**Background**

A consumer brand sells toys through shops and online and has them made under contract. It wants a gesture-controlled humanoid toy robot for children from six years. The child drives it over the floor, poses it by hand and plays with its sounds and lights. The maker is a toy moulder with a hand assembly line.

**Goals**

- It stands 310 mm tall and weighs no more than 500 g.
- On smooth indoor floors it travels at 0.15 to 0.3 m/s, turns on the spot, and starts and stops without falling over.
- Its arms swing against each other by themselves, at half to one and a half swings a second.
- At least twelve joints can be posed by hand and stay where they are put.
- It answers a hand waved about 100 mm before its chest, and the brand's existing 940 nm infrared handset.
- It sings, records short messages, and lights its face and chest.
- It plays for one hour and recharges within three.

**Constraints**

- Volume: 60,000 a year.
- Factory cost: no more than 16 US dollars, packed.
- Packed in a standing pose, it fits a box 200 mm wide, 120 mm deep and 350 mm high inside.
- The brand's safety file covers one 3.7 V lithium cell. A child must not reach it without a tool.
- Charging is by USB-C, with plug bodies up to 12.35 x 6.5 mm.
- Children force joints. A push of 5 N at the fingertips or the crown, in any direction a joint moves, must do no harm.
- EN 71, EN IEC 62115 and ASTM F963 apply.
- No mould may need more than one slide, and the line drives all screws with one bit.

## Design

**What has to move by itself**

Sixteen joints with a servo each would spend the 16 dollars before any shell is moulded. So I sort the motions. Only travel and arm swing need power; a hand sets the rest. True walking would need driven hips, knees and ankles, and a fall from 310 mm at each misstep. I roll instead.

Steering needs two independent drives. A drive box in the pelvis would have to carry torque through posable hips and knees, so each foot gets its own motor and only a pair of wires crosses the joints. One more motor swings both arms. That makes three motors, all brushed size 130, with the same pinion, compound gear and output gear throughout.

**Feet that neither race nor topple**

The motor gives about 9,200 rpm at its rated 0.6 mN m, behind the losses of cell, bridge and leads. The wheel is 24 mm. Each stage is 10 to 28 teeth, a ratio of 2.8. Three stages give 22:1 and 0.53 m/s, too fast; five give 0.07 m/s, too slow. Four give 61:1, so 150 rpm and π × 24 × 150 / 60 = 190 mm/s. Running light, the motor nears 12,400 rpm and the robot 0.25 m/s, still in range.

Rated wheel torque is 0.6 × 61.5 × 0.9⁴ = 24 mN m, or 2 N of thrust a foot. At the 500 g limit the tyres carry about three quarters of 4.9 N. With a friction of 0.5 they slip at 1.8 N for both feet, against 4 N available. A blocked robot spins its tyres before it stalls its motors.

Each foot stands on its tyre and on a 9 mm toe idler 47 mm ahead. In a turn the idlers skid sideways: 1.2 N × 0.3 × 47 mm = 17 N mm, against 1.8 N × 32 mm = 58 N mm from the tyres.

The centre of mass lies about 140 mm up and 12 mm ahead of the tyre. Reaching 0.25 m/s in 0.2 s shifts the load back by 1.25 / 9.81 × 140 = 18 mm, past the tyre. So a heel idler sits 19 mm behind it, 0.7 mm clear of the floor, and catches the tilt after about two degrees. A straight reversal in the same 0.2 s would shift the load 36 mm, beyond the heel. The controller therefore takes 0.2 s for each stop and each start.

The motor lies across the foot: a 25 mm can and 10.5 mm of gearcase fit between the boot's sides. The acetal compound gears run on 2 mm steel pins. The axle is headed steel, 2.4 mm, with a collar that stops its gear.

**Arms that a child will force**

A motor that reverses at each end of the swing needs sensors. A crank needs none: its 7.5 mm radius, 13.6 mm below the shoulder axis, fixes the stroke at arcsin(7.5 / 13.6) = 33° each way. Two cranks half a turn apart on one shaft swing the arms against each other. A fifth gear stage makes 172:1 and 53 swings a minute, or about 72 running light. The foot's 61:1 would give 150.

The shoulder axes rise outward by 12°, so a plain pinned rod would bind. Each crank pin runs in a lever's slot instead. At full swing the 3 mm pin leans 6.5° across a slot 5.5 mm deep and needs 3.65 mm; the slot is 3.7 mm wide.

A push of 5 N at the fingertips, 130 mm out, puts 0.65 N m on the shoulder. No small gear should hold that. Between lever and arm I put two acetal discs with 18 face teeth under a 13 N spring. I estimate slip at 0.07 N m greased and 0.15 N m dry, to be tested. A 30 g arm held level needs 0.03 × 9.81 × 65 = 19 mN m. The stalled crank gives 0.23 N m, roughly 0.2 N m at the lever where the pin runs nearest its axis. So the clutch lets go first, and a child can also set the arm in 20° steps.

**Joints that stay put**

Spread and elbow turn on 6 mm journals beside a squeezed O-ring. Waist, neck, arm twist and wrist turn on flanged pegs, each with an O-ring on it. The rings run dry, as brakes. I expect around 0.1 N m at the arm joints.

The legs are different. If a hip or knee settles at any angle, the body leans and the weight leaves the tyres. Both get three notches 15° apart, so that hip and knee can be set against each other with the torso upright. A pawl with 35° flanks under 10 N, at 16 mm radius in the hip, holds 10 × tan 35° × 16 = 112 mN m before friction. At 22 mm in the knee it holds 154 mN m. The body leaning 15° loads each hip with only about 25 mN m.

Leads cross waist, neck, hips and knees, so those have end stops: 45° each way at waist and neck, 15° in the legs. Arm twist and wrist carry no lead and need no stops.

**Shells, boards and the line**

At 60,000 a year the shells are injection-moulded ABS, 1.6 mm thick. Each limb splits along its length, so both halves pull straight from two-plate moulds, and pegs, rings and pawls drop into an open half. Pegs, pivots and hands with a bore or socket along the link take one slide each. All 56 screws are 2.3 mm thread-forming, 6 or 8 mm long, for one bit.

The chest has three ports: two infrared emitters with the receiver between them. Each looks through its own opaque tube standing on the board, or the emitters would blind the receiver directly. A 28 mm speaker sits behind a grille in the back. The cell is 37 x 25 x 6 mm and 0.5 Ah. A linear charger at 280 mA fills it in 0.5 / 0.28 = 1.8 h plus the taper. A higher current would heat the small board more.

Gearboxes are built first. Then the legs close round their leads, with hip and knee pieces cemented in the thigh. The arms close on their pegs. The back of the torso takes speaker, cell, arms and arm drive, then legs, head and flank panels. The front carries the chest and main boards and is plugged up while it stands 50 mm off. Four screws from behind close it, and the same four give access to the torso's three boards. The cell lies behind the arm drive, so the left arm and that drive, on three more screws, come out before it. Boots open with four screws each. Hip block and knee drum are cemented into the thigh and can't be replaced singly.

**Check against the brief**

- Height: met, 310 mm.
- Box: met, about 165 mm across the posed arms and just under 100 mm deep.
- Mass: met on estimate. I budget 410 g; the pieces may add up to nearly 450 g.
- Speed: met, 0.19 m/s loaded and 0.25 m/s light. Turning and starting hold on paper in the drawn pose; to be tested. Thighs leaned back 15° more carry the hips 54 × (sin 32° − sin 17°) = 13 mm toward the heel: that start must be worked out, and slowed if it tips. The sole clears the floor by only 1.6 mm, so carpet is out. Without encoders a straight run will drift.
- Arm swing: met, 0.9 to 1.2 a second.
- Joints: met in number, sixteen. Their holding torques are to be tested, and each leg joint has half to three quarters of a degree of play.
- Gesture, handset, sound and lights: provided for; range is to be tested.
- Play time: 3.7 × 0.5 / 1.8 W = 1.03 h. That leaves no real margin, and 1.8 W is an assumed mean: three motors at their rated 0.43 A empty the cell in 0.5 / 1.29 = 0.39 h. To be tested; a higher mean needs a larger cell.
- Recharge within three hours: to be tested.
- USB-C: met, with a recess of 13 x 7.2 mm for the plug.
- One cell behind screws: met.
- 5 N push: to be tested. The clutches depend on grease: with both dry and both arms held, the crank needs 0.24 N m and the motor stalls on its 0.5 A fuse, with 0.23 / 0.007 = 33 N on the last gear's teeth. A 10 N clutch spring would cut that need to 0.18 N m; it isn't in the model yet. At the crown, 5 N × 214 mm puts 1.07 N m on the knees. Teeth and stops must be worked out before release.
- Standards: to be tested.
- One slide, one bit: met.
- Cost: not costed. Three equal motors, shared gears, hand-set joints and timed moves serve it. Parts and assembly must be priced against the 16 dollars before moulds are ordered.
- Volume: not shown. Moulding and heading suit 60,000 a year; mould cavities and assembly time have still to be worked out.

One tight spot remains: the cell's plug passes the left shoulder lever by about 1 mm, so its leads must be tucked away with care. Care alone won't do: a lead that the lever chafes can short and start a fire. So the arm gearbox carries a shelf over each crank, and a wall at the shelf's end parts the spare loop from the lever. The left wall begins 2.7 mm behind the plug, which leaves a stiff 1.2 mm lead little room to bow out. Lower down, a rib on each side of the torso's back keeps the leads inboard on their way to the cell. The walls clear the levers' screws by only about 0.7 mm. Whether the leads stay behind them when the front is closed and the robot is shaken is to be tested. If they don't, they need a clip beside the plug.

design.py (build123d, millimetres) builds the pieces and their assembly, and ends with product, the parts list, where each made piece names the folder of its shop programs. Its other words: bodies: what moves as one, the first standing still; joins: how the copies of a body hold; joints: a tree, each at 0 in the pose drawn; stops: copies that meet at the end of a range; couples: gears, screws, belts and cables; followers: pushed along until they touch; rolls: how it runs on the floor; springs: their two ends; cables: drawn only; order: each copy with the way it comes from, and how far; show: about six seconds of the product at work; along: threaded on before the wire is fixed; yearly: how many are made in a year; spec: the ratings, loads, sizes and flows of such a product; drives: what moves each axis. Part 1 of 3:

FILE: design.py
"""Gesture-controlled humanoid toy robot: moulded shells, a geared roller in each foot, cranked arms, posable joints.

A half shell lies with its parting on Plane.XY: u across, v up the link, h toward its crest. Its mate is built the same way and mirrored.
"""

import math
from bisect import bisect
from collections import namedtuple
from functools import cache
from itertools import accumulate

from build123d import *


# ---------------------------------------------------------------- skeleton
WAIST_Z, NECK_Z = 166.5, 253.2
SHOULDER_X, SHOULDER_Z, SHOULDER_CANT = 37.8, 232.5, 12  # middle of the socket; the swing axis rises outward
SPREAD_AT = 12  # socket to spread axis
ARM_OFFSET, TWIST_AT, UPPER_ARM, FOREARM = 3, 24.4, 53, 37.5
LEG_X, HIP_Z, THIGH, THIGH_LEAN = 32.5, 147.5, 54, 17
KNEE = (-THIGH * math.sin(math.radians(THIGH_LEAN)), HIP_Z - THIGH * math.cos(math.radians(THIGH_LEAN)))
LEFT, RIGHT = 1, -1
SIDES = {LEFT: "left", RIGHT: "right"}
SPREAD, ELBOW = {LEFT: 18.5, RIGHT: 14}, {LEFT: 51, RIGHT: 47}
SPREAD_RANGE, ELBOW_RANGE = (10, 70), (0, 90)
TRUNK_TWIST, LEG_SWING = 45, 15  # each way

# ---------------------------------------------------------------- mouldings and fastenings
WALL, RIB, FIN, DRAFT = 1.6, 1.1, 0.95, 0.7
TAPER = math.tan(math.radians(DRAFT))
SHUT_OFF = 4.4  # times the draft, on edges where the halves of a mould shut on each other
PLAY = 0.25  # of a running fit, on its diameter
DEEP = 34  # beyond any crest
SCREW_D, SCREW_LONG, SCREW_SHORT, SCREW_HEAD_D = 2.3, 8, 6, 4.4
PILOT_D, CLEAR_D, SINK_D, BOSS_D, TUBE_D = 1.8, 2.6, 5, 4.8, 7.2
SPIGOT_D, SPIGOT_H, SEAT_H = 4.2, 1, 2.6  # a boss nests in its tube; the head bears SEAT_H from the joint
DOWEL_D, DOWEL_H, DOWEL_POST_D, CROSS_D = 2.4, 2, 4.6, 6.2
CORE_REACH = 20.6  # of the pin that cores a boss
WASHER_D, WASHER_T, LARGE_WASHER_D, LARGE_WASHER_T = 7, 0.5, 9, 0.8  # ISO 7089 M3, ISO 7093 M3
BOARD_T = 1
CORD, SQUEEZED = 1.5, 1.2  # O-ring, free and fitted; it runs dry, as a brake, and seals nothing
Peg = namedtuple("Peg", "d out top key reach", defaults=(0, 0))  # a twist peg: diameter; how far its flange stands out, and where it ends; width and radius of its two stop keys
LIMB_PEG, NECK_PEG, WAIST_PEG = Peg(9, 1.7, 3.6), Peg(9, 1.1, 5, 4, 7.2), Peg(12, 1.7, 5, 8, 10.8)
FLANGE_FROM, RING_OVER, TIP_OVER = 2, 1.1, 2.9  # along a twist peg; O-ring and tip count from the end of the flange
LINK_BORE, WRIST_BORE, NECK_BORE = 4.4, 5, 6  # the last passes the plug of the face lead, JST SH
HINGE_D, SHOULDER_EYE, ELBOW_EYE = 6, 1.5, 3.5  # the journal of a hinge, and half the thickness of each eye
RATCHET_AF, RATCHET_BORE, RATCHET_T, RATCHET_PITCH_H = 14, 6.4, 2, 2.6
RATCHET_TEETH, RATCHET_R, RATCHET_LIFT, RATCHET_CUP_D = 18, 6.8, 0.55, 18.8  # flanks of 25 degrees
RATCHET_PAIR = 2 * RATCHET_PITCH_H
Coil = namedtuple("Coil", "d wire coils free fitted")
CLUTCH_SPRING = Coil(12, 0.9, 2.5, 13.5, 7)  # 13 N: greased, the clutch slips at 0.07 N m, and dry at 0.15; the stalled drive gives 0.21
DETENT_SPRING = Coil(4, 0.6, 6, 8.8, 7)  # 10 N: a hip holds 0.2 N m, a knee 0.3
PAWL_W, PAWL_T, PAWL_PLAY, PAWL_SLOPE, NOTCH = 6.4, 4.4, 0.2, 35, 1.1
PAWL_HEEL, PAWL_GUIDE, PAWL_NOSE, TOWER_WALL = 1.6, 7.9, 10.2, 1.2  # from the floor of its pocket

# ---------------------------------------------------------------- outer bodies
# A row: v, u from, u to, height of the crest, fullness at each end (0.55 is an ellipse), u of the crest, half its flat, slope of the crease beside it
HEAD = (
    (0, -10, 10, 10, 0.55, 0.55, 0), (1.2, -10.4, 9.4, 9.3, 0.55, 0.55, 0), (1.7, -17, 9.5, 9.5, 0.5, 0.55, -1), (2.3, -22, 9.8, 10, 0.58, 0.55, -2.5), (3.3, -23.9, 10.4, 11.1, 0.68, 0.57, -4.5),
    (5, -24.5, 11.8, 12.8, 0.73, 0.62, -7), (7.6, -24.7, 13.6, 14.9, 0.76, 0.7, -10), (10.4, -24.7, 11.4, 16.3, 0.79, 0.45, -11.5), (16, -24.2, 13.4, 18.5, 0.8, 0.48, -12),
    (24, -23.2, 16.5, 20.8, 0.79, 0.47, -12), (35, -21.9, 20.4, 22.7, 0.78, 0.52, -10), (37, -21.5, 23, 23.2, 0.76, 0.66, -8), (41, -20.4, 22.6, 23.1, 0.76, 0.65, -6),
    (45, -18.9, 20.5, 21.7, 0.74, 0.6, -5), (49.5, -16, 16.8, 18.4, 0.7, 0.58, -4), (53, -12.4, 11.4, 13.8, 0.62, 0.56, -3), (55.6, -8, 4.5, 7.6, 0.56, 0.55, -2.5),
    (56.8, -4.2, -0.4, 2.2, 0.55, 0.55, -2.3))
# v, half width, then front and back: depth, fullness, half the flat
TORSO_LINES = (
    (0, 17.6, 13.5, 0.7, 14.4, 13.5, 0.7, 13, 0.5), (3.5, 22.6, 19, 0.55, 14.8, 19.5, 0.6, 15, 0.4), (8, 28.2, 24, 0.52, 15.1, 24.4, 0.6, 16.5, 0.3),
    (12, 31.8, 26.8, 0.52, 15.2, 26.3, 0.6, 17, 0.25), (16, 33.7, 28, 0.52, 15.2, 26.5, 0.6, 17, 0.22), (24, 34.5, 28, 0.52, 15.2, 26.5, 0.6, 17, 0.2),
    (40, 34.7, 28, 0.52, 15.2, 26.5, 0.6, 17, 0.2), (46, 35.6, 28, 0.52, 15.2, 26.5, 0.58, 17, 0.16), (51, 39, 28, 0.46, 15.2, 26.5, 0.5, 17, 0.1),
    (55, 42, 28, 0.42, 15, 26.5, 0.44, 16.5, 0.04), (60, 42.5, 27.7, 0.42, 14, 26.5, 0.44, 16, 0), (66, 41.5, 26.2, 0.44, 12, 26.5, 0.44, 15, 0),
    (71.5, 40, 22.7, 0.5, 10, 26.5, 0.44, 13, 0), (76, 38.2, 18.8, 0.55, 9, 26, 0.44, 11, 0), (79, 34.5, 15.8, 0.56, 8, 23, 0.48, 9, 0),
    (81.4, 27.5, 13.2, 0.56, 6, 18, 0.52, 6, 0), (83.2, 20.5, 11.8, 0.56, 4, 14, 0.55, 4, 0), (84.8, 13, 11, 0.55, 2, 11.4, 0.55, 2, 0))
TORSO = tuple((v, -w, w, f, kf, kf, 0, ff, crease) for v, w, f, kf, ff, b, kb, fb, crease in TORSO_LINES)
TORSO_BACK = tuple((v, -w, w, b, kb, kb, 0, fb, 0) for v, w, f, kf, ff, b, kb, fb, crease in TORSO_LINES)
UPPER = (
    (-TWIST_AT, -7.3, 13, 10, 0.6, 0.6, 3), (-14.5, -7.4, 13.2, 10.2, 0.6, 0.6, 3), (-12, -7.5, 12.6, 10.2, 0.61, 0.6, 2.9), (-10, -8, 12.5, 10.3, 0.62, 0.6, 2.8), (-6, -9.7, 12.2, 10.5, 0.64, 0.62, 2),
    (0, -10.8, 11.7, 10.6, 0.66, 0.66, 1), (4, -10.1, 10.8, 10.2, 0.66, 0.66, 0.6), (7.2, -7.8, 8.5, 8.8, 0.66, 0.66, 0.5), (9.4, -4.8, 5.4, 6.6, 0.64, 0.64, 0.4), (10.6, -1.6, 2.2, 3.4, 0.6, 0.6, 0.3))
FORE = (
    (-FOREARM, -8.7, 8.7, 8.7, 0.56, 0.56, 0), (-34, -9.5, 9.4, 9.4, 0.58, 0.58, 0), (-26, -11, 10.4, 10.2, 0.66, 0.62, 0), (-14, -11.6, 10.6, 10.6, 0.78, 0.68, 0),
    (-7, -11.6, 10.2, 10.6, 0.88, 0.74, 0), (0, -11.6, 9.2, 10.5, 0.92, 0.78, 0), (2.4, -10.6, 8.4, 10.4, 0.92, 0.78, 0), (4.6, -7.6, 7, 10.2, 0.88, 0.8, 0), (6.6, -4.8, 4.8, 9.8, 0.82, 0.8, 0),
    (7.8, -1.8, 2, 9, 0.8, 0.8, 0.1))
PALM = ((-20.4, -12.5, 12.5, 4.1, 0.8, 0.8, 0), (-15, -12.2, 12, 4.6, 0.76, 0.76, 0), (-9, -10.8, 10.4, 5.4, 0.68, 0.68, 0), (-4, -8.6, 8.4, 6.4, 0.6, 0.6, 0), (-0.25, -7.5, 7.5, 7.2, 0.56, 0.56, 0))
THIGH_TOP = -12.4
THIGH_ROWS = (
    (-54, -16.6, 11, 10.6, 0.6, 0.6, -3), (-50, -19.4, 12.5, 13, 0.56, 0.66, -3), (-45, -21.2, 13, 14, 0.54, 0.7, -3), (-38, -21.8, 13, 14.2, 0.54, 0.7, -3),
    (-17.5, -21.8, 13, 14.3, 0.54, 0.7, -3), (-16.5, -21.4, 12.8, 14, 0.54, 0.7, -3), (THIGH_TOP, -16.5, 10.5, 10.4, 0.62, 0.7, -2))
HIP_NECK = ((-12.35, -9.8, 9.8, 13, 0.62, 0.62, 0), (-9, -8.8, 8.8, 11.8, 0.62, 0.62, 0), (-3, -8, 8, 11, 0.62, 0.62, 0))
HIP_NECK_BACK = tuple((*r[:3], r[3] - 3, *r[4:]) for r in HIP_NECK)
SOLE_Z = 1.6
BOOT = (
    (SOLE_Z, -58.6, 27, 20.2, 0.76, 0.84, -14), (4, -60.4, 28.6, 21.9, 0.78, 0.86, -14), (15, -60.2, 28.4, 21.9, 0.78, 0.84, -14), (22, -59, 27.4, 21.8, 0.78, 0.84, -13),
    (28, -56.6, 26.2, 21.6, 0.76, 0.83, -12), (33, -53, 25.2, 21.3, 0.75, 0.79, -11.5), (36.4, -48.6, 24.4, 20.9, 0.7, 0.76, -11), (39.4, -42.4, 23.6, 20.6, 0.6, 0.74, -10),
    (44, -38.6, 22.4, 20.3, 0.64, 0.72, -10), (52, -38.6, 20, 19.9, 0.7, 0.72, -11), (66, -40.2, 15.2, 19.2, 0.74, 0.72, -13), (77, -40.6, 11, 18.4, 0.78, 0.7, -15),
    (82.5, -38.7, 8, 17.6, 0.76, 0.68, -16), (87, -35.4, 4.6, 16.2, 0.76, 0.66, -16), (90.5, -31.4, 1, 13.6, 0.78, 0.66, -16))
BAND_ROWS = ((2.4, -60, 28.4, 21.5, 0.78, 0.86, -14), (4.4, -61.4, 29.6, 22.9, 0.78, 0.86, -14), (15, -61.2, 29.4, 22.9, 0.78, 0.85, -14), (23, -59.8, 28.2, 22.7, 0.78, 0.85, -13))
BOOT_FLARE = 2.3  # the outer half is so much wider at the sole

# ---------------------------------------------------------------- head
FACE_LINE = ((0, 48), (8.8, 46.8), (16.6, 42.9), (20.4, 36), (20.3, 30.6), (18.6, 22.5), (14.7, 12.3), (8.6, 5.8), (0, 3.9))  # outer edge of the lit outline
FACE_LINE_W, EYE_V, EYE_L, EYE_W = 2.1, 34.3, 30.4, 3
FACE_BOARD_H, GUIDE_H, GUIDE_T = 10, 12.6, 1.2  # ahead of the neck axis
FUNNEL_W, FUNNEL_H, FACE_BOARD_INSET = 3.4, 15, 0.3  # the outline is so wide over its lights, and has narrowed by that h.
GUIDE_FEET = ((0, 46), (0, 5.9), (-13, 23), (13, 23))  # on the board
FACE_HOLDERS = ((40.6, 17.7), (34.4, 20.2), (19.5, 17.6), (12.3, 15))  # notched ribs for the face board: v, and h of its edge.
JAW_SLIT = (-5.3, 5.4)
VISOR_SCREWS = ((-7, 23), (7, 23))
HEAD_SCREWS = ((8, 42), (2, 15))
COLLAR_SEAT, COLLAR_TOP, COLLAR_HOLE_R, COLLAR_HOLE_FLAT = 83.4, 86.5, 7.5, 6

# ---------------------------------------------------------------- torso, from the waist
CHEST_H, BACK_H, SOCKET_WALL = 28, 26.5, 2.5
PORT_V, PORT_PITCH, PORT_D, BEZEL_H = 63.3, 10.7, 9.4, 24.9
PORTS = tuple((k * PORT_PITCH, PORT_V) for k in (-1, 0, 1))
EMITTER_SEAT, RECEIVER_SEAT = (2.15, BEZEL_H), (3.7, BEZEL_H + 0.6)  # in the tubes behind the ports: radius, h of the step.
RECEIVER_NOTCH = (4.4, 0.6)  # in the foot of the middle tube, over the receiver's soldered leads: width, height.
OVAL_V, OVAL_W, OVAL_L, OVAL_LINE = 37.3, 26.6, 35.8, 2.6
MIC_V, DOME_V, DOME_D, DOME_R, HEXAGONS = 41.5, 29.5, 6.6, 4.8, ((0, 37.5), (-1.5, 35.2), (1.5, 35.2))
POWER_V, POWER_W, POWER_L = 14.4, 5.8, 13.2
CHEST_BOARD_H, MAIN_BOARD_H = 20.3, 16.7  # their front faces
CHEST_BOARD, MAIN_BOARD = (32, 58, 39), (47, 54, 42)  # width, height, v of the middle
CHEST_SCREWS = ((-12.6, 16), (12.6, 16), (-13, 54.6), (13, 54.6))
PLATE_SCREWS = ((-6.4, 35.5), (6.4, 35.5))
MAIN_SCREWS = ((-20, 19.5), (20, 19.5), (-20, 55.5), (20, 55.5))
MAIN_RESTS = ((-21.4, 65), (21.4, 65))  # behind the row of sockets
TORSO_SCREWS = ((-16.2, 7), (16.2, 7), (-25.6, 77), (25.6, 77))
FLANK_V, FLANK_L, FLANK_W, FLANK_U, COLLAR_W = 27.8, 29.2, 34.5, 31, 21.4
COLLAR_TAB, FLANK_TABS = (19.8, 23.4, 79.2, 80.5, 8), ((27.5, 28.8, 11.4, 14.9, 11), (31.3, 32.6, 40.6, 45, 11))  # u from, to, v from, to, width
NAPE_TAB = (7, 77, 78.4, 16.2, 20.2)  # the collar's third tab: half its width, v from, to, h from, to
TAB_LEDGES = ((21.8, 24.8, 78, 84), (26, 27.6, 10.2, 12.8), (26, 40, 10.2, 11.3), (29.8, 31.4, 42.8, 46.2), (29.8, 40, 45.1, 46.2))  # behind the tabs, and their webs to the side wall
SPEAKER_V, SPEAKER_D, CELL_V, CELL = 55.2, 28, 27, (37, 25, 6)
PAD, PAD_R, PAD_T = (28, 18), 2, 1
CHARGE_V, CHARGE_BOARD, CHARGE_H = 70.9, (18, 21), 3.6  # underside; width, length; its inner end
CHARGE_SCREW, CHARGE_LAMPS = (11.4, 71.4), ((-8.2, 74.2), (8.2, 74.2))
USB_V, USB_OPENING, USB_RECESS = CHARGE_V + BOARD_T + 1.65, (9.5, 3.8), (13, 7.2)  # USB-C receptacle 8.94 x 3.26, plug body 12.35 x 6.5
SWITCH_H, SWITCH_TRAVEL, KEY_PLAY = 4.3, 0.25, 0.4  # a key lies loose between its switch and its seat
KEY_BACK = CHEST_BOARD_H + SWITCH_H
RIBBON_V, EAR_U, FACE_PLUG_V = 33, 20.5, 28.5
# the upright sockets on the main board: x, v, height. A plug stands 2 higher, so the cell's lies inboard of the left shoulder lever.
PLUGS = {"left foot": (13.3, 32.5, 6), "right foot": (13.3, 25, 6), "arm": (-17, 33, 6), "cell": (12.3, 65.3, 6), "charge": (1.9, 65.3, 4.3), "speaker": (-5, 65.3, 4.3), "face": (-12.5, 65.3, 4.3)}

# ---------------------------------------------------------------- shoulder, along its axis from the socket
JOURNAL_D, STEM_D = 12, 5.4
CLUTCH_AT = -4.1  # back of the fixed ratchet disc
LEVER_FLOOR = CLUTCH_AT - RATCHET_PAIR - CLUTCH_SPRING.fitted
LEVER_BACK = LEVER_FLOOR - 1.4
STEM_END = LEVER_BACK
LEVER_SLOT, LEVER_SLOT_DEEP, LEVER_L = 3.7, 5.5, 23.2
CRANK_R, CRANK_PIN_D, CRANK_FACE_X, CRANK_TIP_X, CRANK_HUB_X = 7.5, 3, 14.9, 21.3, 9.5
CRANK_Z = 214.7
PIVOT_R, PIVOT_W = 9.8, 4  # the tongue, and half its width
STOP_R, STOP_D, STOP_ARC = 6.7, 2, 65  # the curved wall in each half of the upper arm that ends the spread

# ---------------------------------------------------------------- arm
SLEEVE_L, SLEEVE_GAP, SLEEVE_HOLE_R, SLEEVE_HOLE_FLAT = 16.5, 0.3, 7.2, 6.35
UPPER_SCREW, WRIST_SCREW = (ARM_OFFSET, -14), (0, -27)
SHANK_D, SHANK_W, SHANK_TOP = 6, 9, 12.1
GUARD_V, GUARD = -9.8, ((13.6, 19, 3.6, 11), (12, 16.8, 3.2, 11.6), (9, 13.6, 2.6, 12.1))  # its three tiers: width, length, radius, height
FINGER_PITCH, FINGER_R, FINGER_SET = 5.9, 3.2, ((0, -0.2), (-0.5, -0.1), (-0.2, 0.1), (0.6, 0))  # each finger's shift in v and h
FINGER, KNUCKLE_R = ((-18, 0), (-30.6, -1.6), (-36, -7), (-39, -15)), 2.7  # v, h of root, two joints and tip; the ball that shows in each joint
THUMB = ((-4.4, -3.7, -0.8), (-17.6, -12.2, -1.4), (-20.3, -20, -2.6), (-19.2, -28.6, -3.8))

# ---------------------------------------------------------------- pelvis and legs
PELVIS_W, PELVIS_TOP, PELVIS_BOTTOM, PELVIS_FRONT, PELVIS_BACK = 17.8, 18.7, -18.7, 21.5, 19.5
PELVIS_SCREWS = ((-7.8, 13), (7.8, 13), (0, -13))
HIP_DISC_D, HIP_DISC_X = 26, 21.8
TRUNNION_D, TRUNNION_BORE, TRUNNION_END_X = 14, 7.5, 2.2  # its halves are cemented into a closed tube, which bears the torque of the stops.
TRUNNION_FLANGE_D, TRUNNION_FLANGE_X = 18.8, (14.6, 18)
HIP_PAWL_X, HIP_PAWL_FLOOR = 7.7, 6.3
HIP_KEY_R, HIP_KEY_HALF, HIP_KEY_X = 13, 30, (12.1, 15)  # the two stop keys on the trunnion: radius, half their angle, from and to.
HIP_W, HIP_TOP, HIP_FRONT_R, HIP_BACK_R, HIP_SIDE_R = 10.4, 17, 19.5, 16.8, 12.1
HIP_SCREW, CAP_SPIGOT_D = (2.6, 6.2), 15
TENON_W, TENON_D, TENON_FLANGE = 5.6, 6.6, (-16, -14.15)
THIGH_FRONT, THIGH_SCREW = -19.6, (-0.5, -29)
THIGH_DOWELS = ((-14.5, -21), (8, -21))
TONGUE_HOLES = ((-7.5, 18), (7.5, 18))  # above the knee
DRUM_R, DRUM_W, CHEEK_R, CHEEK_IN, CHEEK_OUT = 13.9, 10.1, 11.8, 10.3, 17.6
KNEE_WEB, KNEE_HUB_D = (-3.2, -0.8), 9.8
KNEE_PAWL_R, KNEE_PLAY = 22, 0.2
ANKLE = (-2, 29.5)
BOOT_SCREWS = ((-56.2, 7.6), (-34.6, 33.6), (12.5, 52), KNEE)  # the last one's tube and boss are the knee's journals
HEEL_DOWEL = (22.5, 14)
WHEEL_Y, WHEEL_D, RIM_D, WHEEL_W = 2.2, 24, 19, 8
IDLER_D, IDLER_W, IDLER_PIN, HEEL_LIFT = 9, 10, (2, 20), 0.7
IDLERS = ((-45, IDLER_D / 2), (21, IDLER_D / 2 + HEEL_LIFT))  # the heel's only catches a tilt, so the tyres carry three quarters of the weight.

# ---------------------------------------------------------------- gearboxes, from the motor's front face
MODULE, PINION_Z, GEAR_Z, SHIFT = 0.5, 10, 28, 0.3
CENTRES = MODULE * (PINION_Z + GEAR_Z) / 2
GEAR_TOP, GEAR_STEP, GEAR_FACE, PINION_FACE, OUTPUT_FACE = 7.4, 2.7, 2, 3.2, 2.9
PIN_D, GEAR_PIN_L, GEAR_BOSS_D, END_PLAY = 2, 8, 3.8, 0.15  # gear pins and motor shafts
SHAFT_D, SHAFT_COLLAR, SQUARE, OUTPUT_HUB_D = 2.4, (3.6, 0.7), 1.8, 4  # the output shafts: the collar that stops the gear, and the squares for the cranks
KNURL_TIGHT = 0.03  # on the shaft's plain size; its knurl stands 0.1 larger and isn't drawn
CASE_WALL, CASE_RIM, CASE_JOINT, GEAR_ROOM_R = 1.2, 9.3, 5.8, 7.7
MOTOR_D, MOTOR_FLATS, MOTOR_L, MOTOR_CAP, MOTOR_TABS, MOTOR_BOSS_D, MOTOR_BOSS_H, MOTOR_SHAFT_L = 20.1, 15.1, 25, 5, 3, 6.1, 1.6, 9  # size 130
MOTOR_SCREW, MOTOR_TAB_U, MOTOR_TAB_BEND = (11.3, 6), 6.6, 1.5
FOOT_TRAIN, ARM_TRAIN = (55, 15, -25, -65), (19, 82, 151, 36, 144)  # the direction from each shaft to the next
CASE_SCREWS = {FOOT_TRAIN: ((15.4, -3.8), (33.5, 11)), ARM_TRAIN: ((-6.8, 9.8), (8.8, 37.6))}
FOOT_MOUNTS, MOUNT_D = ((6.5, 13.2), (27.3, 12.6)), 3
FOOT_MOTOR_X, ARM_MOTOR_X = 7.7, -1.2
LUG_U, LUG_T, LUG_X, LUG_SCREWS = 5.2, 1.6, 22, ((-1, 13), (1, 13), (1, -0.5))  # side, height over the motor
LUG_TOP, LUG_SLOT, LUG_FENCE = 16.6, 10.5, 9.5
SHELF_U, SHELF_V, SHELF_TOP, SHELF_X = (-3, 12.5), 41.7, 49.1, 17.1  # over each crank: from and to, underside, top of its wall, and the wall's outer face from the middle of the torso
AXLE_L, CRANK_SHAFT_L, WHEEL_SEAT = 22, 28, 6


# ================================================================ shapes and features
FRONT, SIDE = Location(Plane.XZ), Location(Plane.YZ)  # halves that part front and back, and left and right
ALONG_U, ALONG_V = Rot(0, 90, 0), Rot(-90, 0, 0)  # they lay a shape's z along u, or along v
COLUMNS = 9


def polar(r, degrees, centre=(0, 0)):
    return centre[0] + r * math.cos(math.radians(degrees)), centre[1] + r * math.sin(math.radians(degrees))


def apart(a, b):
    return math.hypot(b[0] - a[0], max(abs(q - p) for p, q in zip(a[1:4], b[1:4])))


def traced(rows):
    """Close rows on curves that pass through the given ones and never overshoot them."""
    steps = [apart(a, b) for a, b in zip(rows, rows[1:])]
    rates = [[(q - p) / h for p, q in zip(a, b)] for a, b, h in zip(rows, rows[1:], steps)]
    slopes = [rates[0], *([2 * p * q / (p + q) if p * q > 0 else 0 for p, q in zip(a, b)] for a, b in zip(rates, rates[1:])), rates[-1]]
    out = []
    for k, h in enumerate(steps):
        count = math.ceil(h / 0.25)
        for t in (i / count for i in range(count)):
            out.append([(1 + 2 * t) * (1 - t) ** 2 * a + t * (1 - t) ** 2 * h * p + t * t * (3 - 2 * t) * b + t * t * (t - 1) * h * q
                        for a, b, p, q in zip(rows[k], rows[k + 1], slopes[k], slopes[k + 1])])
    return [*out, list(rows[-1])]


def between(rows, keys, key):
    k = min(max(bisect(keys, key), 1), len(keys) - 1)
    t = (key - keys[k - 1]) / (keys[k] - keys[k - 1])
    return [p + t * (q - p) for p, q in zip(rows[k - 1], rows[k])]


def sunk(rows, wall):
    """The rows of the face that lies one wall further in."""
    keys, out = [r[0] for r in rows], []
    for key in keys:
        v = keys[0] + wall + (key - keys[0]) * (1 - 2 * wall / (keys[-1] - keys[0]))
        near = [(between(rows, keys, v + wall * math.sin(a)), wall * math.cos(a)) for a in (k * math.pi / 24 for k in range(-12, 13))]
        row = between(rows, keys, v)
        for c in (0, COLUMNS):
            row[c + 1] = max(r[c + 1] + d for r, d in near)
            row[c + 2], row[c + 3] = (min(r[c + i] - d for r, d in near) for i in (2, 3))
        out.append(row)
    return out


def arch(row, low=0.0, tilt=0.0, lean=1.0, way=1):
    """One half of a section, from u to u over the crest. Its flanks lean in for draft, and an end section tilts for the same reason."""
    v, u0, u1, high, k0, k1, crest, flat, crease = row
    spot = lambda u, h: (u, v + tilt * h, way * h)
    edges = []
    for u, top, k in ((u0, crest - flat, k0), (u1, crest + flat, k1)):
        rise, run = k * (high - low), top - u
        slant = math.copysign(min(lean * 0.02 * rise, 0.3 * abs(run)), run)
        edges.append(Edge.make_bezier(spot(u, low), spot(u + slant, low + rise), spot(top - k * run, high - crease * k * abs(run)), spot(top, high)))
    return edges + ([Edge.make_line(spot(crest - flat, high), spot(crest + flat, high))] if flat else [])


@cache
def skin(rows, wall=0.0, half="front", back=None, step=3.5):
    """A smooth body through the rows: its "front" or "back" half, reaching a little past the parting, or the "whole". With a wall, the room inside."""
    rows = traced([(*a, 0, 0)[:COLUMNS] + (*b, 0, 0)[:COLUMNS] for a, b in zip(rows, back or rows)])
    rows = sunk(rows, wall) if wall else rows
    run = [0, *accumulate(apart(a, b) for a, b in zip(rows, rows[1:]))]
    count = max(round(run[-1] / step), 5)
    rows = [between(rows, run, run[-1] * k / count) for k in range(count + 1)]
    wires = []
    for k, row in enumerate(rows):
        a, b = rows[max(k - 1, 0)], rows[min(k + 1, count)]
        lean, tilt, low = min(apart(a, b) / (b[0] - a[0]), 3), TAPER * (1 - 2 * k / count) ** 3, -0.3 - wall / 4
        if half == "whole":
            wires.append(Wire(arch(row[:COLUMNS], 0, 0, lean) + arch([row[0], *row[COLUMNS + 1:]], 0, 0, lean, -1)))
        else:
            edges = arch(row[:COLUMNS] if half == "front" else [row[0], *row[COLUMNS + 1:]], low, tilt, lean)
            wires.append(Wire([*edges, Edge.make_line(edges[1] @ 0, edges[0] @ 0)]))
    return Solid.make_loft(wires)


def post(at, d, h0=-1.0, h1=DEEP, grow=1):
    """A boss or core pin, d across at h0, with draft toward h1."""
    wide = d / 2 + grow * TAPER * abs(h1 - h0)
    return Solid.make_cone(d / 2, wide, abs(h1 - h0), Plane((*at, h0), x_dir=(0.6, 0.8, 0), z_dir=(0, 0, h1 - h0)))


def rod(at, d, h0, h1):
    return Solid.make_cylinder(d / 2, h1 - h0, Plane((*at, h0), x_dir=(0.6, 0.8, 0)))


def prism(points, h0=-1.0, h1=DEEP, grow=1.0):
    """A polygon, counter-clockwise, at its size at h0, with draft toward h1."""
    wire = lambda corners, h: Wire.make_polygon([(*p, h) for p in corners])
    return Solid.make_loft([wire(points, h0), wire(widened(points, grow * TAPER * abs(h1 - h0)), h1)], ruled=True)


def widened(points, by):
    out = []
    for a, b, c in zip([points[-1], *points], points, [*points[1:], points[0]]):
        n, m = (Vector(q[1] - p[1], p[0] - q[0]).normalized() for p, q in ((a, b), (b, c)))
        out.append(tuple(Vector(b) + (n + m) * (by / (1 + n.dot(m))))[:2])
    return out


def rib(u0, u1, v0, v1, h0=-1.0, h1=DEEP, grow=1.0):
    (u0, u1), (v0, v1) = sorted((u0, u1)), sorted((v0, v1))
    return prism([(u0, v0), (u1, v0), (u1, v1), (u0, v1)], h0, h1, grow)


def rounded(u0, u1, v0, v1, h, low, high=None):
    """A rectangle at height h, with the radius low at its lower corners and high at its upper ones."""
    edges, high = [], high or low
    for u, v, r, a in ((u1 - low, v0 + low, low, -90), (u1 - high, v1 - high, high, 0), (u0 + high, v1 - high, high, 90), (u0 + low, v0 + low, low, 180)):
        edges.append(Edge.make_three_point_arc(*((*polar(r, a + t, (u, v)), h) for t in (0, 45, 90))))
    lines = [Edge.make_line(a @ 1, b @ 0) for a, b in zip(edges, [*edges[1:], edges[0]]) if (a @ 1 - b @ 0).length > 1e-6]
    return Wire(edges + lines)


def tiers(*wires):
    return Solid.make_loft(wires, ruled=True)


def pad(at, wide, long, h0, h1, r=None, slope=TAPER):
    """A rounded block, or without r a stadium, at its size at h0, narrowing toward h1."""
    r = r or min(wide, long) / 2
    tier = lambda h, less: rounded(at[0] - wide / 2 + less, at[0] + wide / 2 - less, at[1] - long / 2 + less, at[1] + long / 2 - less, h, r - less)
    return tiers(tier(h0, 0), tier(h1, slope * abs(h1 - h0)))


def turned(*profile, at=(0, 0)):
    """A body of revolution about z through the points (r, z)."""
    return Pos(*at) * Rot(0, 0, 200) * Solid.revolve(Face(Wire.make_polygon([(r, 0, z) for r, z in profile])), 360, Axis.Z)


def hexagon(across, h0, h1, at=(0, 0), grow=0.0, turn=0):
    return prism([polar(across / math.sqrt(3), turn + a, at) for a in range(0, 360, 60)], h0, h1, grow)


def flatted(r, flat, h0, h1):
    """A round with two flats, which face y."""
    return Solid.make_cylinder(r, h1 - h0, Plane.XY.offset(h0)) & Solid.make_box(4 * r, 2 * flat, h1 - h0 + 2, Plane((-2 * r, -flat, h0 - 1)))


def hollowed(outer, room, inner, proud=()):
    """A half shell: the outer body less its room, where the inner features stay standing, cut off at the parting. Proud features reach past it."""
    with BuildPart(mode=Mode.PRIVATE) as shell:
        add(outer)
        add(room.cut(*inner, *proud), mode=Mode.SUBTRACT)
        Box(400, 400, DEEP, align=(Align.CENTER, Align.CENTER, Align.MAX), mode=Mode.SUBTRACT)
        for feature in proud:
            if feature.bounding_box().min.Z < 0:
                add(feature.split(Plane.XY.offset(0.2), Keep.BOTTOM))
    return shell.part


def screw_posts(spots, screwed, ties=()):
    """Tubes in the half that the screws enter, bosses in the other. ties: toward which wall the first ones are joined."""
    d = TUBE_D if screwed else BOSS_D
    return [*(post(at, d) for at in spots), *(tie(at, toward, d - 1.2 if screwed else FIN) for at, toward in zip(spots, ties))]


def cross(at, d, h0=-1.0):
    """A post of two crossed fins, which draws no sink mark into the wall that it stands on."""
    arm = (Vector(FIN, -FIN) / 2, Vector(d, -FIN) / 2, Vector(d, FIN) / 2)
    return Pos(*at) * prism([tuple(p.rotate(Axis.Z, a))[:2] for a in (45, 135, 225, 315) for p in arm], h0, DEEP, 0.75)


def cross_pin(at, wide, d, seat, long=DOWEL_H):
    """Such a post, stepped down at its seat to a locating pin."""
    r, tip = d / 2, seat - long
    return cross(at, wide, tip) & turned((0, tip - 0.3), (r - 0.6, tip - 0.3), (r, tip + 0.3), (r, seat), (wide, seat), (wide, DEEP + 1), (0, DEEP + 1), at=at)


def ceiling(room, at):
    """Where a core pin ends: at the wall's level."""
    return max(point.Z for point, _ in room.find_intersection_points(Axis((*at, 0), (0, 0, 1)))) - 0.2


def pilot(at, mouth, end):
    """The drafted hole for a thread-forming screw."""
    return post(at, PILOT_D + 0.1, mouth - 0.1, min(end, mouth + CORE_REACH), -0.75)


def slab(u0, u1, reach=16):
    """A plate across u that thins away from the parting."""
    tier = lambda h: Wire.make_polygon([(u, v, h) for u, v in ((u0 + TAPER * abs(h), -reach), (u1 - TAPER * abs(h), -reach), (u1 - TAPER * abs(h), reach), (u0 + TAPER * abs(h), reach))])
    return tiers(tier(-reach), tier(0), tier(reach))


def disc(d, u0, u1):
    """A round plate along u, with draft on its faces."""
    return ALONG_U * rod((0, 0), d, u0 - 1, u1 + 1) & slab(u0, u1)


def tie(at, toward, wide=FIN, h0=-1.0):
    """A rib that stiffens a post, or joins it to the wall beside it."""
    return Pos(*at) * Rot(0, 0, toward) * rib(0, 8, -wide / 2, wide / 2, h0, grow=0.75)


def sink(at, seat=SEAT_H):
    return post(at, SINK_D, seat, DEEP + 6)


def screw_joints(spots, screwed, room=None):
    """Finishes the posts of the piece being built: recess, clearance hole and sink, or spigot and a pilot hole down to the wall."""
    if screwed:
        add([hole for at in spots for hole in (rod(at, SPIGOT_D + 0.2, -1, SPIGOT_H), rod(at, CLEAR_D, 0, SEAT_H + 1), sink(at))], mode=Mode.SUBTRACT)
    else:
        add([turned((0, -SPIGOT_H), (SPIGOT_D / 2 - 0.3, -SPIGOT_H), (SPIGOT_D / 2, 0.3 - SPIGOT_H), (SPIGOT_D / 2, 0.2), (0, 0.2), at=at) for at in spots])
        add([pilot(at, -SPIGOT_H, ceiling(room, at)) for at in spots], mode=Mode.SUBTRACT)


def dowel(at, d, root, tip):
    way = math.copysign(1, tip - root)
    return turned((0, root - way * 0.2), (d / 2, root - way * 0.2), (d / 2, tip - way * 0.3), (d / 2 - 0.3, tip), (0, tip), at=at)


def dowel_holes(spots, room, face=0.0):
    return [post(at, DOWEL_D + 0.15, face - 0.1, ceiling(room, at), -0.75) for at in spots]


def twist_peg(peg, root):
    """Along v: journal, flange with its stop keys toward +u and -u, O-ring groove and lip."""
    r, tip = peg.d / 2, peg.top + TIP_OVER
    body = ALONG_V * turned((0, root), (r, root), (r, FLANGE_FROM), (r + peg.out, FLANGE_FROM + 0.08), (r + peg.out, peg.top - 0.08), (r, peg.top),
                            (r, tip - 0.8), (r + 0.45, tip - 0.8), (r + 0.45, tip - 0.4), (r + 0.1, tip), (0, tip))
    if not peg.key:
        return body
    return body.fuse(rib(-20, 20, FLANGE_FROM + 0.12, peg.top - 0.12, -peg.key / 2, peg.key / 2, 0) & ALONG_V * rod((0, 0), 2 * peg.reach, 0, tip))


def twist_ribs(peg, place=Location()):
    """Inside the end wall of a half shell: the rib that the O-ring rubs in, and a stop for each of the peg's keys."""
    wide, ring = peg.d / 2 + 4.6, peg.top + RING_OVER
    ribs = [rib(-wide, wide, ring - 0.8, ring + 0.8)]
    if peg.key:
        near, far = (polar(peg.key / 2, TRUNK_TWIST + 90, polar(r, TRUNK_TWIST)) for r in (peg.d / 2 + peg.out - 0.4, peg.reach - 0.2))
        stop = Rot(90, 0, 0) * prism([near, far, (far[0] + 0.3, DEEP), (near[0] - 0.9, DEEP), (near[0] - 0.6, near[1])], -ring, -0.5, 0)
        ribs += [stop, other_side(stop)]
    return [place * one for one in ribs]


def twist_bore(peg, place=Location()):
    """Journal, and room for the peg's flange and O-ring."""
    r, flange, ring, tip = (peg.d + PLAY) / 2, peg.d / 2 + peg.out + 0.2, peg.d / 2 + SQUEEZED, peg.top + TIP_OVER
    return place * ALONG_V * turned((0, -1), (r, -1), (r, FLANGE_FROM - 0.2), (flange, FLANGE_FROM - 0.2), (flange, peg.top + 0.2), (ring, peg.top + 0.2), (ring, tip), (0, tip))


def on_peg(peg):
    """Where its O-ring lies."""
    return Pos(0, peg.top + RING_OVER) * ALONG_V


def hinge_post(screwed, eye):
    return post((0, 0), HINGE_D + 3.2, eye + SQUEEZED) if screwed else post((0, 0), HINGE_D + 2.2, eye)


def hinge_seat(eye):
    return eye + SQUEEZED + SEAT_H


def hinge_joint(screwed, eye, room):
    """The journal of a friction hinge; its screw draws the other half down on an O-ring beside the eye."""
    tip, seat = eye + SQUEEZED + SPIGOT_H, hinge_seat(eye)
    if screwed:
        add([rod((0, 0), HINGE_D + 0.1, 0, tip), rod((0, 0), CLEAR_D, 0, seat + 1), sink((0, 0), seat)], mode=Mode.SUBTRACT)
    else:
        r = lambda h: HINGE_D / 2 + 0.8 * TAPER * h
        add(turned((0, eye + 0.2), (r(eye), eye + 0.2), (r(0.3 - tip), 0.3 - tip), (r(-tip) - 0.3, -tip), (0, -tip)))
        add(pilot((0, 0), -tip, ceiling(room, (0, 0))), mode=Mode.SUBTRACT)


def mate(shape):
    return shape.mirror(Plane.XY)


def other_side(shape):
    return shape.mirror(Plane.YZ)


# ================================================================ head
def face_points(inset):
    return widened([*FACE_LINE[::-1], *((-u, v) for u, v in FACE_LINE[1:-1])], -inset)


def face_wire(inset, h):
    return Wire([Edge.make_spline([(*p, h) for p in face_points(inset)], periodic=True)])


def face_plug(inset, h0=GUIDE_H, grow=0):
    """The face outline, drawn forward."""
    return tiers(face_wire(inset, h0), face_wire(inset - grow * TAPER * (DEEP - h0), DEEP))


def eye_plug(more, h0, grow=0):
    wire = lambda out, h: Wire([e for way in (1, -1) for e in arch((0, -EYE_L / 2 - out, EYE_L / 2 + out, EYE_W / 2 + out, 0.62, 0.62, 0, 0, 0), lean=0, way=way)]).moved(Pos(0, EYE_V, h) * Rot(90, 0, 0))
    return tiers(wire(more, h0), wire(more + grow * TAPER * (DEEP - h0), DEEP))


def head_body(wall=0.0, half="front"):
    return skin(HEAD, wall, half, step=2.4)


def face_body(wall):
    return FRONT.inverse() * SIDE * head_body(wall, "whole")


def face_opening(more=0.0):
    return SIDE.inverse() * FRONT * face_plug(-0.1 - more, GUIDE_H - 0.2 - more)


def head_half(screwed):
    slot = -FACE_BOARD_H - BOARD_T / 2
    with BuildPart() as head:
        holders = [rib(slot - 2, slot + 7, v, v + RIB, edge - 2.2).cut(rib(slot - 0.6, slot + 0.6, v - 3, v + 5, 0, edge, 0)) for v, edge in FACE_HOLDERS]
        add(hollowed(head_body(), head_body(WALL), [*screw_posts(HEAD_SCREWS, screwed), *twist_ribs(NECK_PEG), *holders]))
        add([face_opening(), twist_bore(NECK_PEG), pad(JAW_SLIT, 3.4, 1, 12.2, 16, slope=-TAPER)], mode=Mode.SUBTRACT)
        screw_joints(HEAD_SCREWS, screwed, head_body(WALL))
    return head.part


def make_head_left():
    return head_half(False)


def make_head_right():
    return mate(head_half(True))


def make_face_light_guide():
    """The outline and the eye, each right over its own lights. A bar behind the visor holds them on the board."""
    top, board, bar = GUIDE_H + GUIDE_T, FACE_BOARD_H + BOARD_T, VISOR_SCREWS[0][1]
    with BuildPart() as guide:
        add(face_plug(0, grow=-1))
        inside = tiers(face_wire(FUNNEL_W, GUIDE_H - 0.1), face_wire(FACE_LINE_W, FUNNEL_H), face_wire(FACE_LINE_W - TAPER * (DEEP - FUNNEL_H), DEEP))
        bars = [rib(-25, 25, v - wide / 2, v + wide / 2, top, board) for v, wide in ((bar, 7.4), (EYE_V, 1.4))]
        add(inside.cut(eye_plug(0.1, board, -1), *bars), mode=Mode.SUBTRACT)
        add(face_body(0), mode=Mode.INTERSECT)
        add([post(at, 1.8, board, GUIDE_H + 0.2) for at in GUIDE_FEET])
        add([rod(at, BOSS_D + 0.2, 0, top + 1) for at in VISOR_SCREWS], mode=Mode.SUBTRACT)
    return guide.part


def make_visor():
    """Opaque. A shroud round the eye reaches the board, and parts the two groups of lights."""
    top, board, room = GUIDE_H + GUIDE_T, FACE_BOARD_H + BOARD_T, face_body(WALL)
    with BuildPart() as visor:
        add(face_plug(FACE_LINE_W + 0.05, board))
        add(face_body(0), mode=Mode.INTERSECT)
        bosses = [part for at in VISOR_SCREWS for part in (post(at, BOSS_D - 0.2, board - 0.5), cross(at, 7, top))]
        shroud = eye_plug(1.25, board + 0.1, 1).cut(*(rib(side * (EYE_L / 2 - 2), side * 30, 20, 50, top + 0.05, 0) for side in SIDES))
        add(room.cut(*bosses, shroud), mode=Mode.SUBTRACT)
        add([eye_plug(0.25, board, -1), *(pilot(at, board, ceiling(room, at)) for at in VISOR_SCREWS)], mode=Mode.SUBTRACT)
    return visor.part


FACE_BOARD_LINE = face_points(FACE_BOARD_INSET)


def board_blank(outline, holes=()):
    with BuildPart() as board:
        with BuildSketch():
            Polygon(*outline, align=None)
            for at in holes:
                with Locations(at):
                    Circle(CLEAR_D / 2, mode=Mode.SUBTRACT)
        extrude(amount=BOARD_T)
    return board.part


def board_line(wide, high, middle, corner=1.5):
    u, v0, v1 = wide / 2, middle - high / 2, middle + high / 2
    return ((corner - u, v0), (u - corner, v0), (u, v0 + corner), (u, v1 - corner), (u - corner, v1), (corner - u, v1), (-u, v1 - corner), (-u, v0 + corner))


def make_face_board():
    return board_blank(FACE_BOARD_LINE, VISOR_SCREWS)


def make_neck_post():
    seat = COLLAR_SEAT - (NECK_Z - WAIST_Z)
    with BuildPart() as neck:
        add(twist_peg(NECK_PEG, seat + 1))
        add(ALONG_V * flatted(COLLAR_HOLE_R - 0.1, COLLAR_HOLE_FLAT - 0.1, seat - 0.5, 0) & Rot(0, 0, 90) * slab(seat - 3, seat + 2.8))  # keyed in the collar
        add(Rot(0, 0, 90) * disc(19, seat - 1.5, seat))
        add(ALONG_V * post((0, 0), NECK_BORE, NECK_PEG.top + TIP_OVER + 0.1, seat - 2), mode=Mode.SUBTRACT)  # way for the face lead
    return neck.part


# ================================================================ torso
SOCKETS = [Pos(side * SHOULDER_X, SHOULDER_Z - WAIST_Z) * Rot(0, 0, 90 - side * (90 - SHOULDER_CANT)) for side in (LEFT, RIGHT)]


def torso_body(wall=0.0, half="front"):
    inset = wall and wall + SOCKET_WALL - WALL
    return skin(TORSO, wall, half, TORSO_BACK).cut(*(place * rib(-inset, 20, -25, 25, -2 - DEEP * (half == "whole")) for place in SOCKETS))


def collar_plug(more=0.0):
    """The opening for the collar."""
    def wire(v, out):
        wide, front, back = COLLAR_W + out, 22.4 + out, 17.9 + out
        return Wire(arch((v, -wide, wide, front, 0.8, 0.8, 0, 0, 0)) + arch((v, -wide, wide, back, 0.7, 0.7, 0, 0, 0), way=-1))
    return tiers(wire(69, more + 0.15), wire(92, more - 0.15))


def flank_plug(more=0.0):
    """The window for the left flank panel. Its upper and lower edges lean away from the parting."""
    half = FLANK_L / 2 + more
    tier = lambda h: Wire.make_polygon([(u, FLANK_V + way * (half - SHUT_OFF * TAPER * abs(h)), h) for u, way in ((0, -1), (60, -1), (60, 1), (0, 1))])
    return ALONG_U * pad((0, FLANK_V), FLANK_W + 2 * more, 2 * half + 0.2, FLANK_U - 6, FLANK_U + 8, 7.5 + more) & tiers(tier(-20), tier(0), tier(20))


def torso_openings(half, more=0.0):
    collar = collar_plug(more) if half == "front" else mate(collar_plug(more)).cut(rib(-30, 30, 60, 77, -DEEP, DEEP, 0))
    return [collar, flank_plug(more), other_side(flank_plug(more)), *(place * ALONG_U * rod((0, 0), JOURNAL_D + PLAY + 2 * more, -SOCKET_WALL - 1, 2) for place in SOCKETS)]


def tab(side, u0, u1, v0, v1, wide):
    """A lug of the collar or of a flank panel."""
    return rib(side * u0, side * u1, v0, v1, -wide / 2, wide / 2, 0)


def tab_pocket(side, u0, u1, v0, v1, wide):
    """With a lead-in at the parting."""
    tier = lambda h, more: Wire.make_polygon([(side * u, v, h) for u, v in widened([(u0, v0), (u1, v0), (u1, v1), (u0, v1)], more)])
    return tiers(tier(-0.1, 0.5), tier(0.7, 0.14), tier(wide / 2 + 0.1, 0.08))


def torso_half(half, inner):
    lever_at = CLUTCH_AT - RATCHET_PAIR - 2
    with BuildPart() as torso:
        bearing = rib(lever_at - RIB, lever_at, -10.8, 16).cut(ALONG_U * rod((0, 0), RATCHET_CUP_D + PLAY, lever_at - 3, lever_at + 2))  # for the lever
        bearings = [SOCKETS[0] * bearing, other_side(SOCKETS[0] * bearing)]
        ledges = [rib(side * u0, side * u1, v0, v1, grow=0.75) for side in SIDES for u0, u1, v0, v1 in TAB_LEDGES]
        inner = [*inner, *bearings, *ledges, *screw_posts(TORSO_SCREWS, half == "back"), *twist_ribs(WAIST_PEG)]
        add(hollowed(torso_body(0, half), torso_body(WALL, half), inner))
        seats = [place * disc(RATCHET_CUP_D + 0.6, -SOCKET_WALL - 4.5, -SOCKET_WALL - 0.1) for place in SOCKETS]
        add([*torso_openings(half), *seats, twist_bore(WAIST_PEG)], mode=Mode.SUBTRACT)
        add([tab_pocket(side, *sizes) for side in SIDES for sizes in (COLLAR_TAB, *FLANK_TABS)], mode=Mode.SUBTRACT)
        screw_joints(TORSO_SCREWS, half == "back", torso_body(WALL, half))
    return torso.part


def chest_windows(more=0.0):
    gap = 0.2 + 2 * more
    return [pad((0, OVAL_V), OVAL_W + gap, OVAL_L + gap, 22, 31, slope=0), pad((0, POWER_V), POWER_L + gap + 0.2, POWER_W + gap + 0.2, 22, 31, slope=0),
            *(rod(at, PORT_D + gap, 22, 31) for at in PORTS)]


def make_torso_front():
    with BuildPart() as torso:
        bezel_seat = rib(-16.4, 16.4, PORT_V - 5.9, PORT_V + 4, BEZEL_H)
        key_seat = rib(-9, 9, POWER_V - 2.4, POWER_V + 2.4, KEY_BACK + 1 + KEY_PLAY)
        bosses = [*(post(at, BOSS_D, CHEST_BOARD_H) for at in CHEST_SCREWS), *(post(at, BOSS_D, MAIN_BOARD_H) for at in MAIN_SCREWS), *(cross(at, 3.4, MAIN_BOARD_H) for at in MAIN_RESTS)]
        add(torso_half("front", [bezel_seat, key_seat, *bosses]))
        add(pad((0, OVAL_V), OVAL_W, OVAL_L, CHEST_H - 0.55, CHEST_H + 0.1, slope=-2.6), mode=Mode.SUBTRACT)  # the bevel round the oval
        add([*chest_windows(), pad((0, POWER_V), POWER_L + 3.4, 4.4, KEY_BACK + 1 + KEY_PLAY, 20, 1, 0)], mode=Mode.SUBTRACT)
        add([*(pilot(at, CHEST_BOARD_H, CHEST_BOARD_H + 5.9) for at in CHEST_SCREWS), *(pilot(at, MAIN_BOARD_H, ceiling(torso_body(WALL), at)) for at in MAIN_SCREWS)], mode=Mode.SUBTRACT)
    return torso.part


def lug_screws():
    """Where the arm gearbox is screwed to the back: u, v, and the h of its bosses."""
    y, z = motor_spot(ARM_TRAIN, (0, CRANK_Z))
    return [(side * LUG_X, z + high - WAIST_Z, y + LUG_U + LUG_T) for side, high in LUG_SCREWS]

def make_torso_back():
    """The whole back is."""
    floor, (_, cell_w, cell_t), board_u, (half, low, high, h0, h1) = BACK_H - WALL, CELL, CHARGE_BOARD[0] / 2, NAPE_TAB
    with BuildPart() as torso:
        speaker_ring = post((0, SPEAKER_V), SPEAKER_D + 2.2, floor - 2.4).cut(rod((0, SPEAKER_V), SPEAKER_D + 0.2, 0, floor - 1), rod((0, SPEAKER_V), SPEAKER_D - 4, 0, DEEP))
        cell_shelf = [rib(u - RIB / 2, u + RIB / 2, CELL_V - cell_w / 2 - 6, CELL_V - cell_w / 2 - 0.6, floor - cell_t) for u in (-10, 10)]
        rails = [rib(side * (board_u - 0.9), side * (board_u + 1.2), CHARGE_V - 1, CHARGE_V + BOARD_T + 1, CHARGE_H + 0.3) for side in (1, -1)]
        bosses = [post(CHARGE_SCREW, BOSS_D, CHARGE_H), *(post((u, v), BOSS_D, h) for u, v, h in lug_screws())]
        lead_ribs = [rib(side * 16.2, side * 17.2, 41, 69, 13, grow=0.75) for side in SIDES]  # they keep the cell's leads from the shoulder levers
        add(torso_half("back", [speaker_ring, *cell_shelf, *rails, *bosses, *lead_ribs, rib(-half - 1.4, half + 1.4, low - 1.2, 84, h0 + 2)]))
        keys = [rib(u + way * 1.7, u + way * 3.1, v - 1.2, v + 1.2, h - 1.2, grow=0.75) for u, v, h in lug_screws() for way in [math.copysign(1, u)]]  # in the slots of the gearbox
        u, v, h = lug_screws()[0]
        add([key & torso_body(WALL / 2, "back") for key in (*keys, rib(u - 4.1, u - 3.05, v - 2.4, v + 2.4, h - 1.2, grow=0.75))])  # the gearbox slides up to the last
        add(rib(-half - 0.1, half + 0.1, low - 0.08, high + 0.08, h1 + 0.15, h0), mode=Mode.SUBTRACT)  # for the collar's third tab
        add(rib(-board_u - 0.1, board_u + 0.1, CHARGE_V - 0.05, CHARGE_V + BOARD_T + 0.05, CHARGE_H + CHARGE_BOARD[1], 0), mode=Mode.SUBTRACT)  # the charge board slides in
        add([pilot((u, v), h, ceiling(torso_body(WALL, "back"), (u, v))) for u, v, h in ((*CHARGE_SCREW, CHARGE_H), *lug_screws())], mode=Mode.SUBTRACT)
        add([pad((0, USB_V), *USB_OPENING, 20, 30, 0.6, 0), pad((0, USB_V), *USB_RECESS, BACK_H - 0.55, 30, 1, -TAPER), *(rod(at, 1.5, 20, 30) for at in CHARGE_LAMPS)], mode=Mode.SUBTRACT)
        add([pad((0, SPEAKER_V + v), long, 1.8, 22, 30, slope=0) for v, long in ((-8.5, 13), (-5.1, 19), (-1.7, 22), (1.7, 22), (5.1, 19), (8.5, 13))], mode=Mode.SUBTRACT)  # grille
    return mate(torso.part)


def torso_wall(plug):
    """The piece of the torso's wall that fills an opening."""
    return (skin(TORSO, 0, "whole", TORSO_BACK) & plug).cut(skin(TORSO, WALL, "whole", TORSO_BACK))


def make_collar():
    (u0, u1, v0, _, wide), (half, low, high, h0, h1) = COLLAR_TAB, NAPE_TAB
    with BuildPart() as collar:
        add(torso_wall(collar_plug(-0.08)))
        add(ALONG_V * turned((0, COLLAR_SEAT), (11.5, COLLAR_SEAT), (11.2, COLLAR_TOP - 0.8), (10.5, COLLAR_TOP), (0, COLLAR_TOP)))
        for stem in (*(tab(side, u0, u1, v0, 82.1, wide) for side in SIDES), rib(-half, half, low, 81, -h0, -h1, 0)):
            add(stem & collar_plug(-0.08))
        add([*(tab(side, *COLLAR_TAB) for side in SIDES), rib(-half, half, low, high, -h0, -h1, 0)])
        add([ALONG_V * Rot(0, 0, 90) * flatted(COLLAR_HOLE_R, COLLAR_HOLE_FLAT, 78, 90), ALONG_V * rod((0, 0), 19.4, 78, COLLAR_SEAT)], mode=Mode.SUBTRACT)
    return collar.part


def make_left_flank_panel():
    with BuildPart() as panel:
        add(torso_wall(flank_plug(-0.08)))
        for u0, u1, *rest in FLANK_TABS:
            add(tab(LEFT, u0, 40, *rest) & flank_plug(-0.08) & skin(TORSO, WALL / 2, "whole", TORSO_BACK))
            add(tab(LEFT, u0, u1, *rest))
    return panel.part


def make_right_flank_panel():
    return other_side(make_left_flank_panel())


def make_port_bezel():
    """Its three tubes stand on the chest board, so that no light reaches the receiver straight from the emitters. Carbon pigment makes it opaque to infrared."""
    back, r, (wide, high) = BEZEL_H - 1, PORT_D / 2, RECEIVER_NOTCH
    with BuildPart() as bezel:
        add(pad((0, PORT_V - 3.1), 2 * PORT_PITCH + PORT_D + 0.6, 5.2, back, BEZEL_H, 1))
        add([turned((0, back), (r, back), (r - 0.05, CHEST_H + 0.2), (r - 0.5, CHEST_H + 0.7), (0, CHEST_H + 0.7), at=at) for at in PORTS])
        for at, (throat, step) in zip(PORTS, (EMITTER_SEAT, RECEIVER_SEAT, EMITTER_SEAT)):
            add(post(at, 2 * (throat + FIN), CHEST_BOARD_H, back + 0.1))
            add(turned((0, 20), (throat, 20), (throat - 0.06, step), (2.8, step), (2.9, CHEST_H - 0.4), (r - 1, CHEST_H + 0.7), (r - 1, 30), (0, 30), at=at), mode=Mode.SUBTRACT)
        add(rib(-r - 1, r + 1, PORT_V - wide / 2, PORT_V + wide / 2, CHEST_BOARD_H + high, CHEST_BOARD_H - 1), mode=Mode.SUBTRACT)
    return bezel.part


PLATE = (OVAL_W - 2 * OVAL_LINE, OVAL_L - 2 * OVAL_LINE)
PLATE_BACK = CHEST_H - WALL


def make_chest_light_ring():
    middle = (0, OVAL_V)
    with BuildPart() as ring:
        add(pad(middle, OVAL_W + 1.6, OVAL_L + 1.6, PLATE_BACK - 1.3, PLATE_BACK - 0.1))  # flange
        add(pad(middle, OVAL_W, OVAL_L, PLATE_BACK - 0.1, CHEST_H + 0.3))
        add([pad(middle, *PLATE, PLATE_BACK, 30, slope=-TAPER), pad(middle, PLATE[0] - 1.6, PLATE[1] - 1.6, 20, 30, slope=0)], mode=Mode.SUBTRACT)
        add([post((u, OVAL_V + v), 1.8, CHEST_BOARD_H, PLATE_BACK - 0.3) for u in (-5.4, 5.4) for v in (-17.4, 17.4)])  # feet on the board, outside the lit band
    return ring.part


def make_chest_plate():
    with BuildPart() as plate:
        add(pad((0, OVAL_V), PLATE[0] - 0.2, PLATE[1] - 0.2, PLATE_BACK, CHEST_H))
        add([post(at, BOSS_D - 0.2, CHEST_BOARD_H, PLATE_BACK + 0.1) for at in PLATE_SCREWS])
        add(post((0, MIC_V), 5.6, CHEST_BOARD_H + 3.1, PLATE_BACK + 0.1))  # sound duct
        add([pilot(at, CHEST_BOARD_H, CHEST_BOARD_H + 6) for at in PLATE_SCREWS], mode=Mode.SUBTRACT)
        add([turned((0, 0), (1.4, 0), (1.4, CHEST_H - 0.4), (2.4, CHEST_H + 0.6), (0, CHEST_H + 0.6), at=(0, MIC_V)), rod((0, DOME_V), DOME_D + 0.4, 0, 30)], mode=Mode.SUBTRACT)
        add([hexagon(2.3, CHEST_H - 0.3, 30, at, turn=30) for at in HEXAGONS], mode=Mode.SUBTRACT)
    return plate.part


def make_dome_key():
    flange, top = PLATE_BACK - KEY_PLAY - KEY_BACK, CHEST_H + 1.3 - KEY_BACK
    with BuildPart() as key:
        add(post((0, 0), DOME_D, 0, top + 1, -1))
        with Locations((0, 0, top - DOME_R)):
            Sphere(DOME_R, rotation=(90, 0, 0), mode=Mode.INTERSECT)
        Cylinder(DOME_D / 2 + 0.8, flange, align=(Align.CENTER, Align.CENTER, Align.MIN))
    return key.part


def make_power_key():
    top = CHEST_H + 1.5 - KEY_BACK
    with BuildPart() as key:
        add(pad((0, 0), POWER_L + 3, 4, 0, 1, 1))  # ears behind the wall
        add(pad((0, 0), POWER_L, POWER_W, 0, top))
        chamfer(key.faces().sort_by(Axis.Z)[-1].edges(), 0.4)
        add([pad((side * 3, 0), 4, 3, 0, top - WALL, 1.2) for side in SIDES], mode=Mode.SUBTRACT)  # cored from behind
        with BuildSketch(Plane.XY.offset(top)):  # the sunken sign
            with Locations((0, 1.1)):
                Circle(2.8)
                Circle(2.2, mode=Mode.SUBTRACT)
                Rectangle(7, 4, align=(Align.CENTER, Align.MIN), mode=Mode.SUBTRACT)
                Rectangle(0.6, 2.2, align=(Align.CENTER, Align.CENTER))
        extrude(amount=-0.3, mode=Mode.SUBTRACT)
    return key.part


EAR = ((CHEST_BOARD[0] / 2, RIBBON_V - 8.5), (EAR_U, RIBBON_V - 7.2), (EAR_U, RIBBON_V + 7.2), (CHEST_BOARD[0] / 2, RIBBON_V + 8.5))  # for the socket
CHEST_LINE, MAIN_LINE = board_line(*CHEST_BOARD)[:3] + EAR + board_line(*CHEST_BOARD)[3:], board_line(*MAIN_BOARD)
CHARGE_LINE = board_line(*CHARGE_BOARD, CHARGE_BOARD[1] / 2, 0.5)
MIC_PITCH, MIC_HOLE_D = 2.54, 0.8


def make_chest_board():
    with BuildPart() as board:
        add(board_blank(CHEST_LINE, CHEST_SCREWS + PLATE_SCREWS))
        with Locations((-MIC_PITCH / 2, MIC_V, BOARD_T), (MIC_PITCH / 2, MIC_V, BOARD_T)):
            Hole(MIC_HOLE_D / 2)
    return board.part
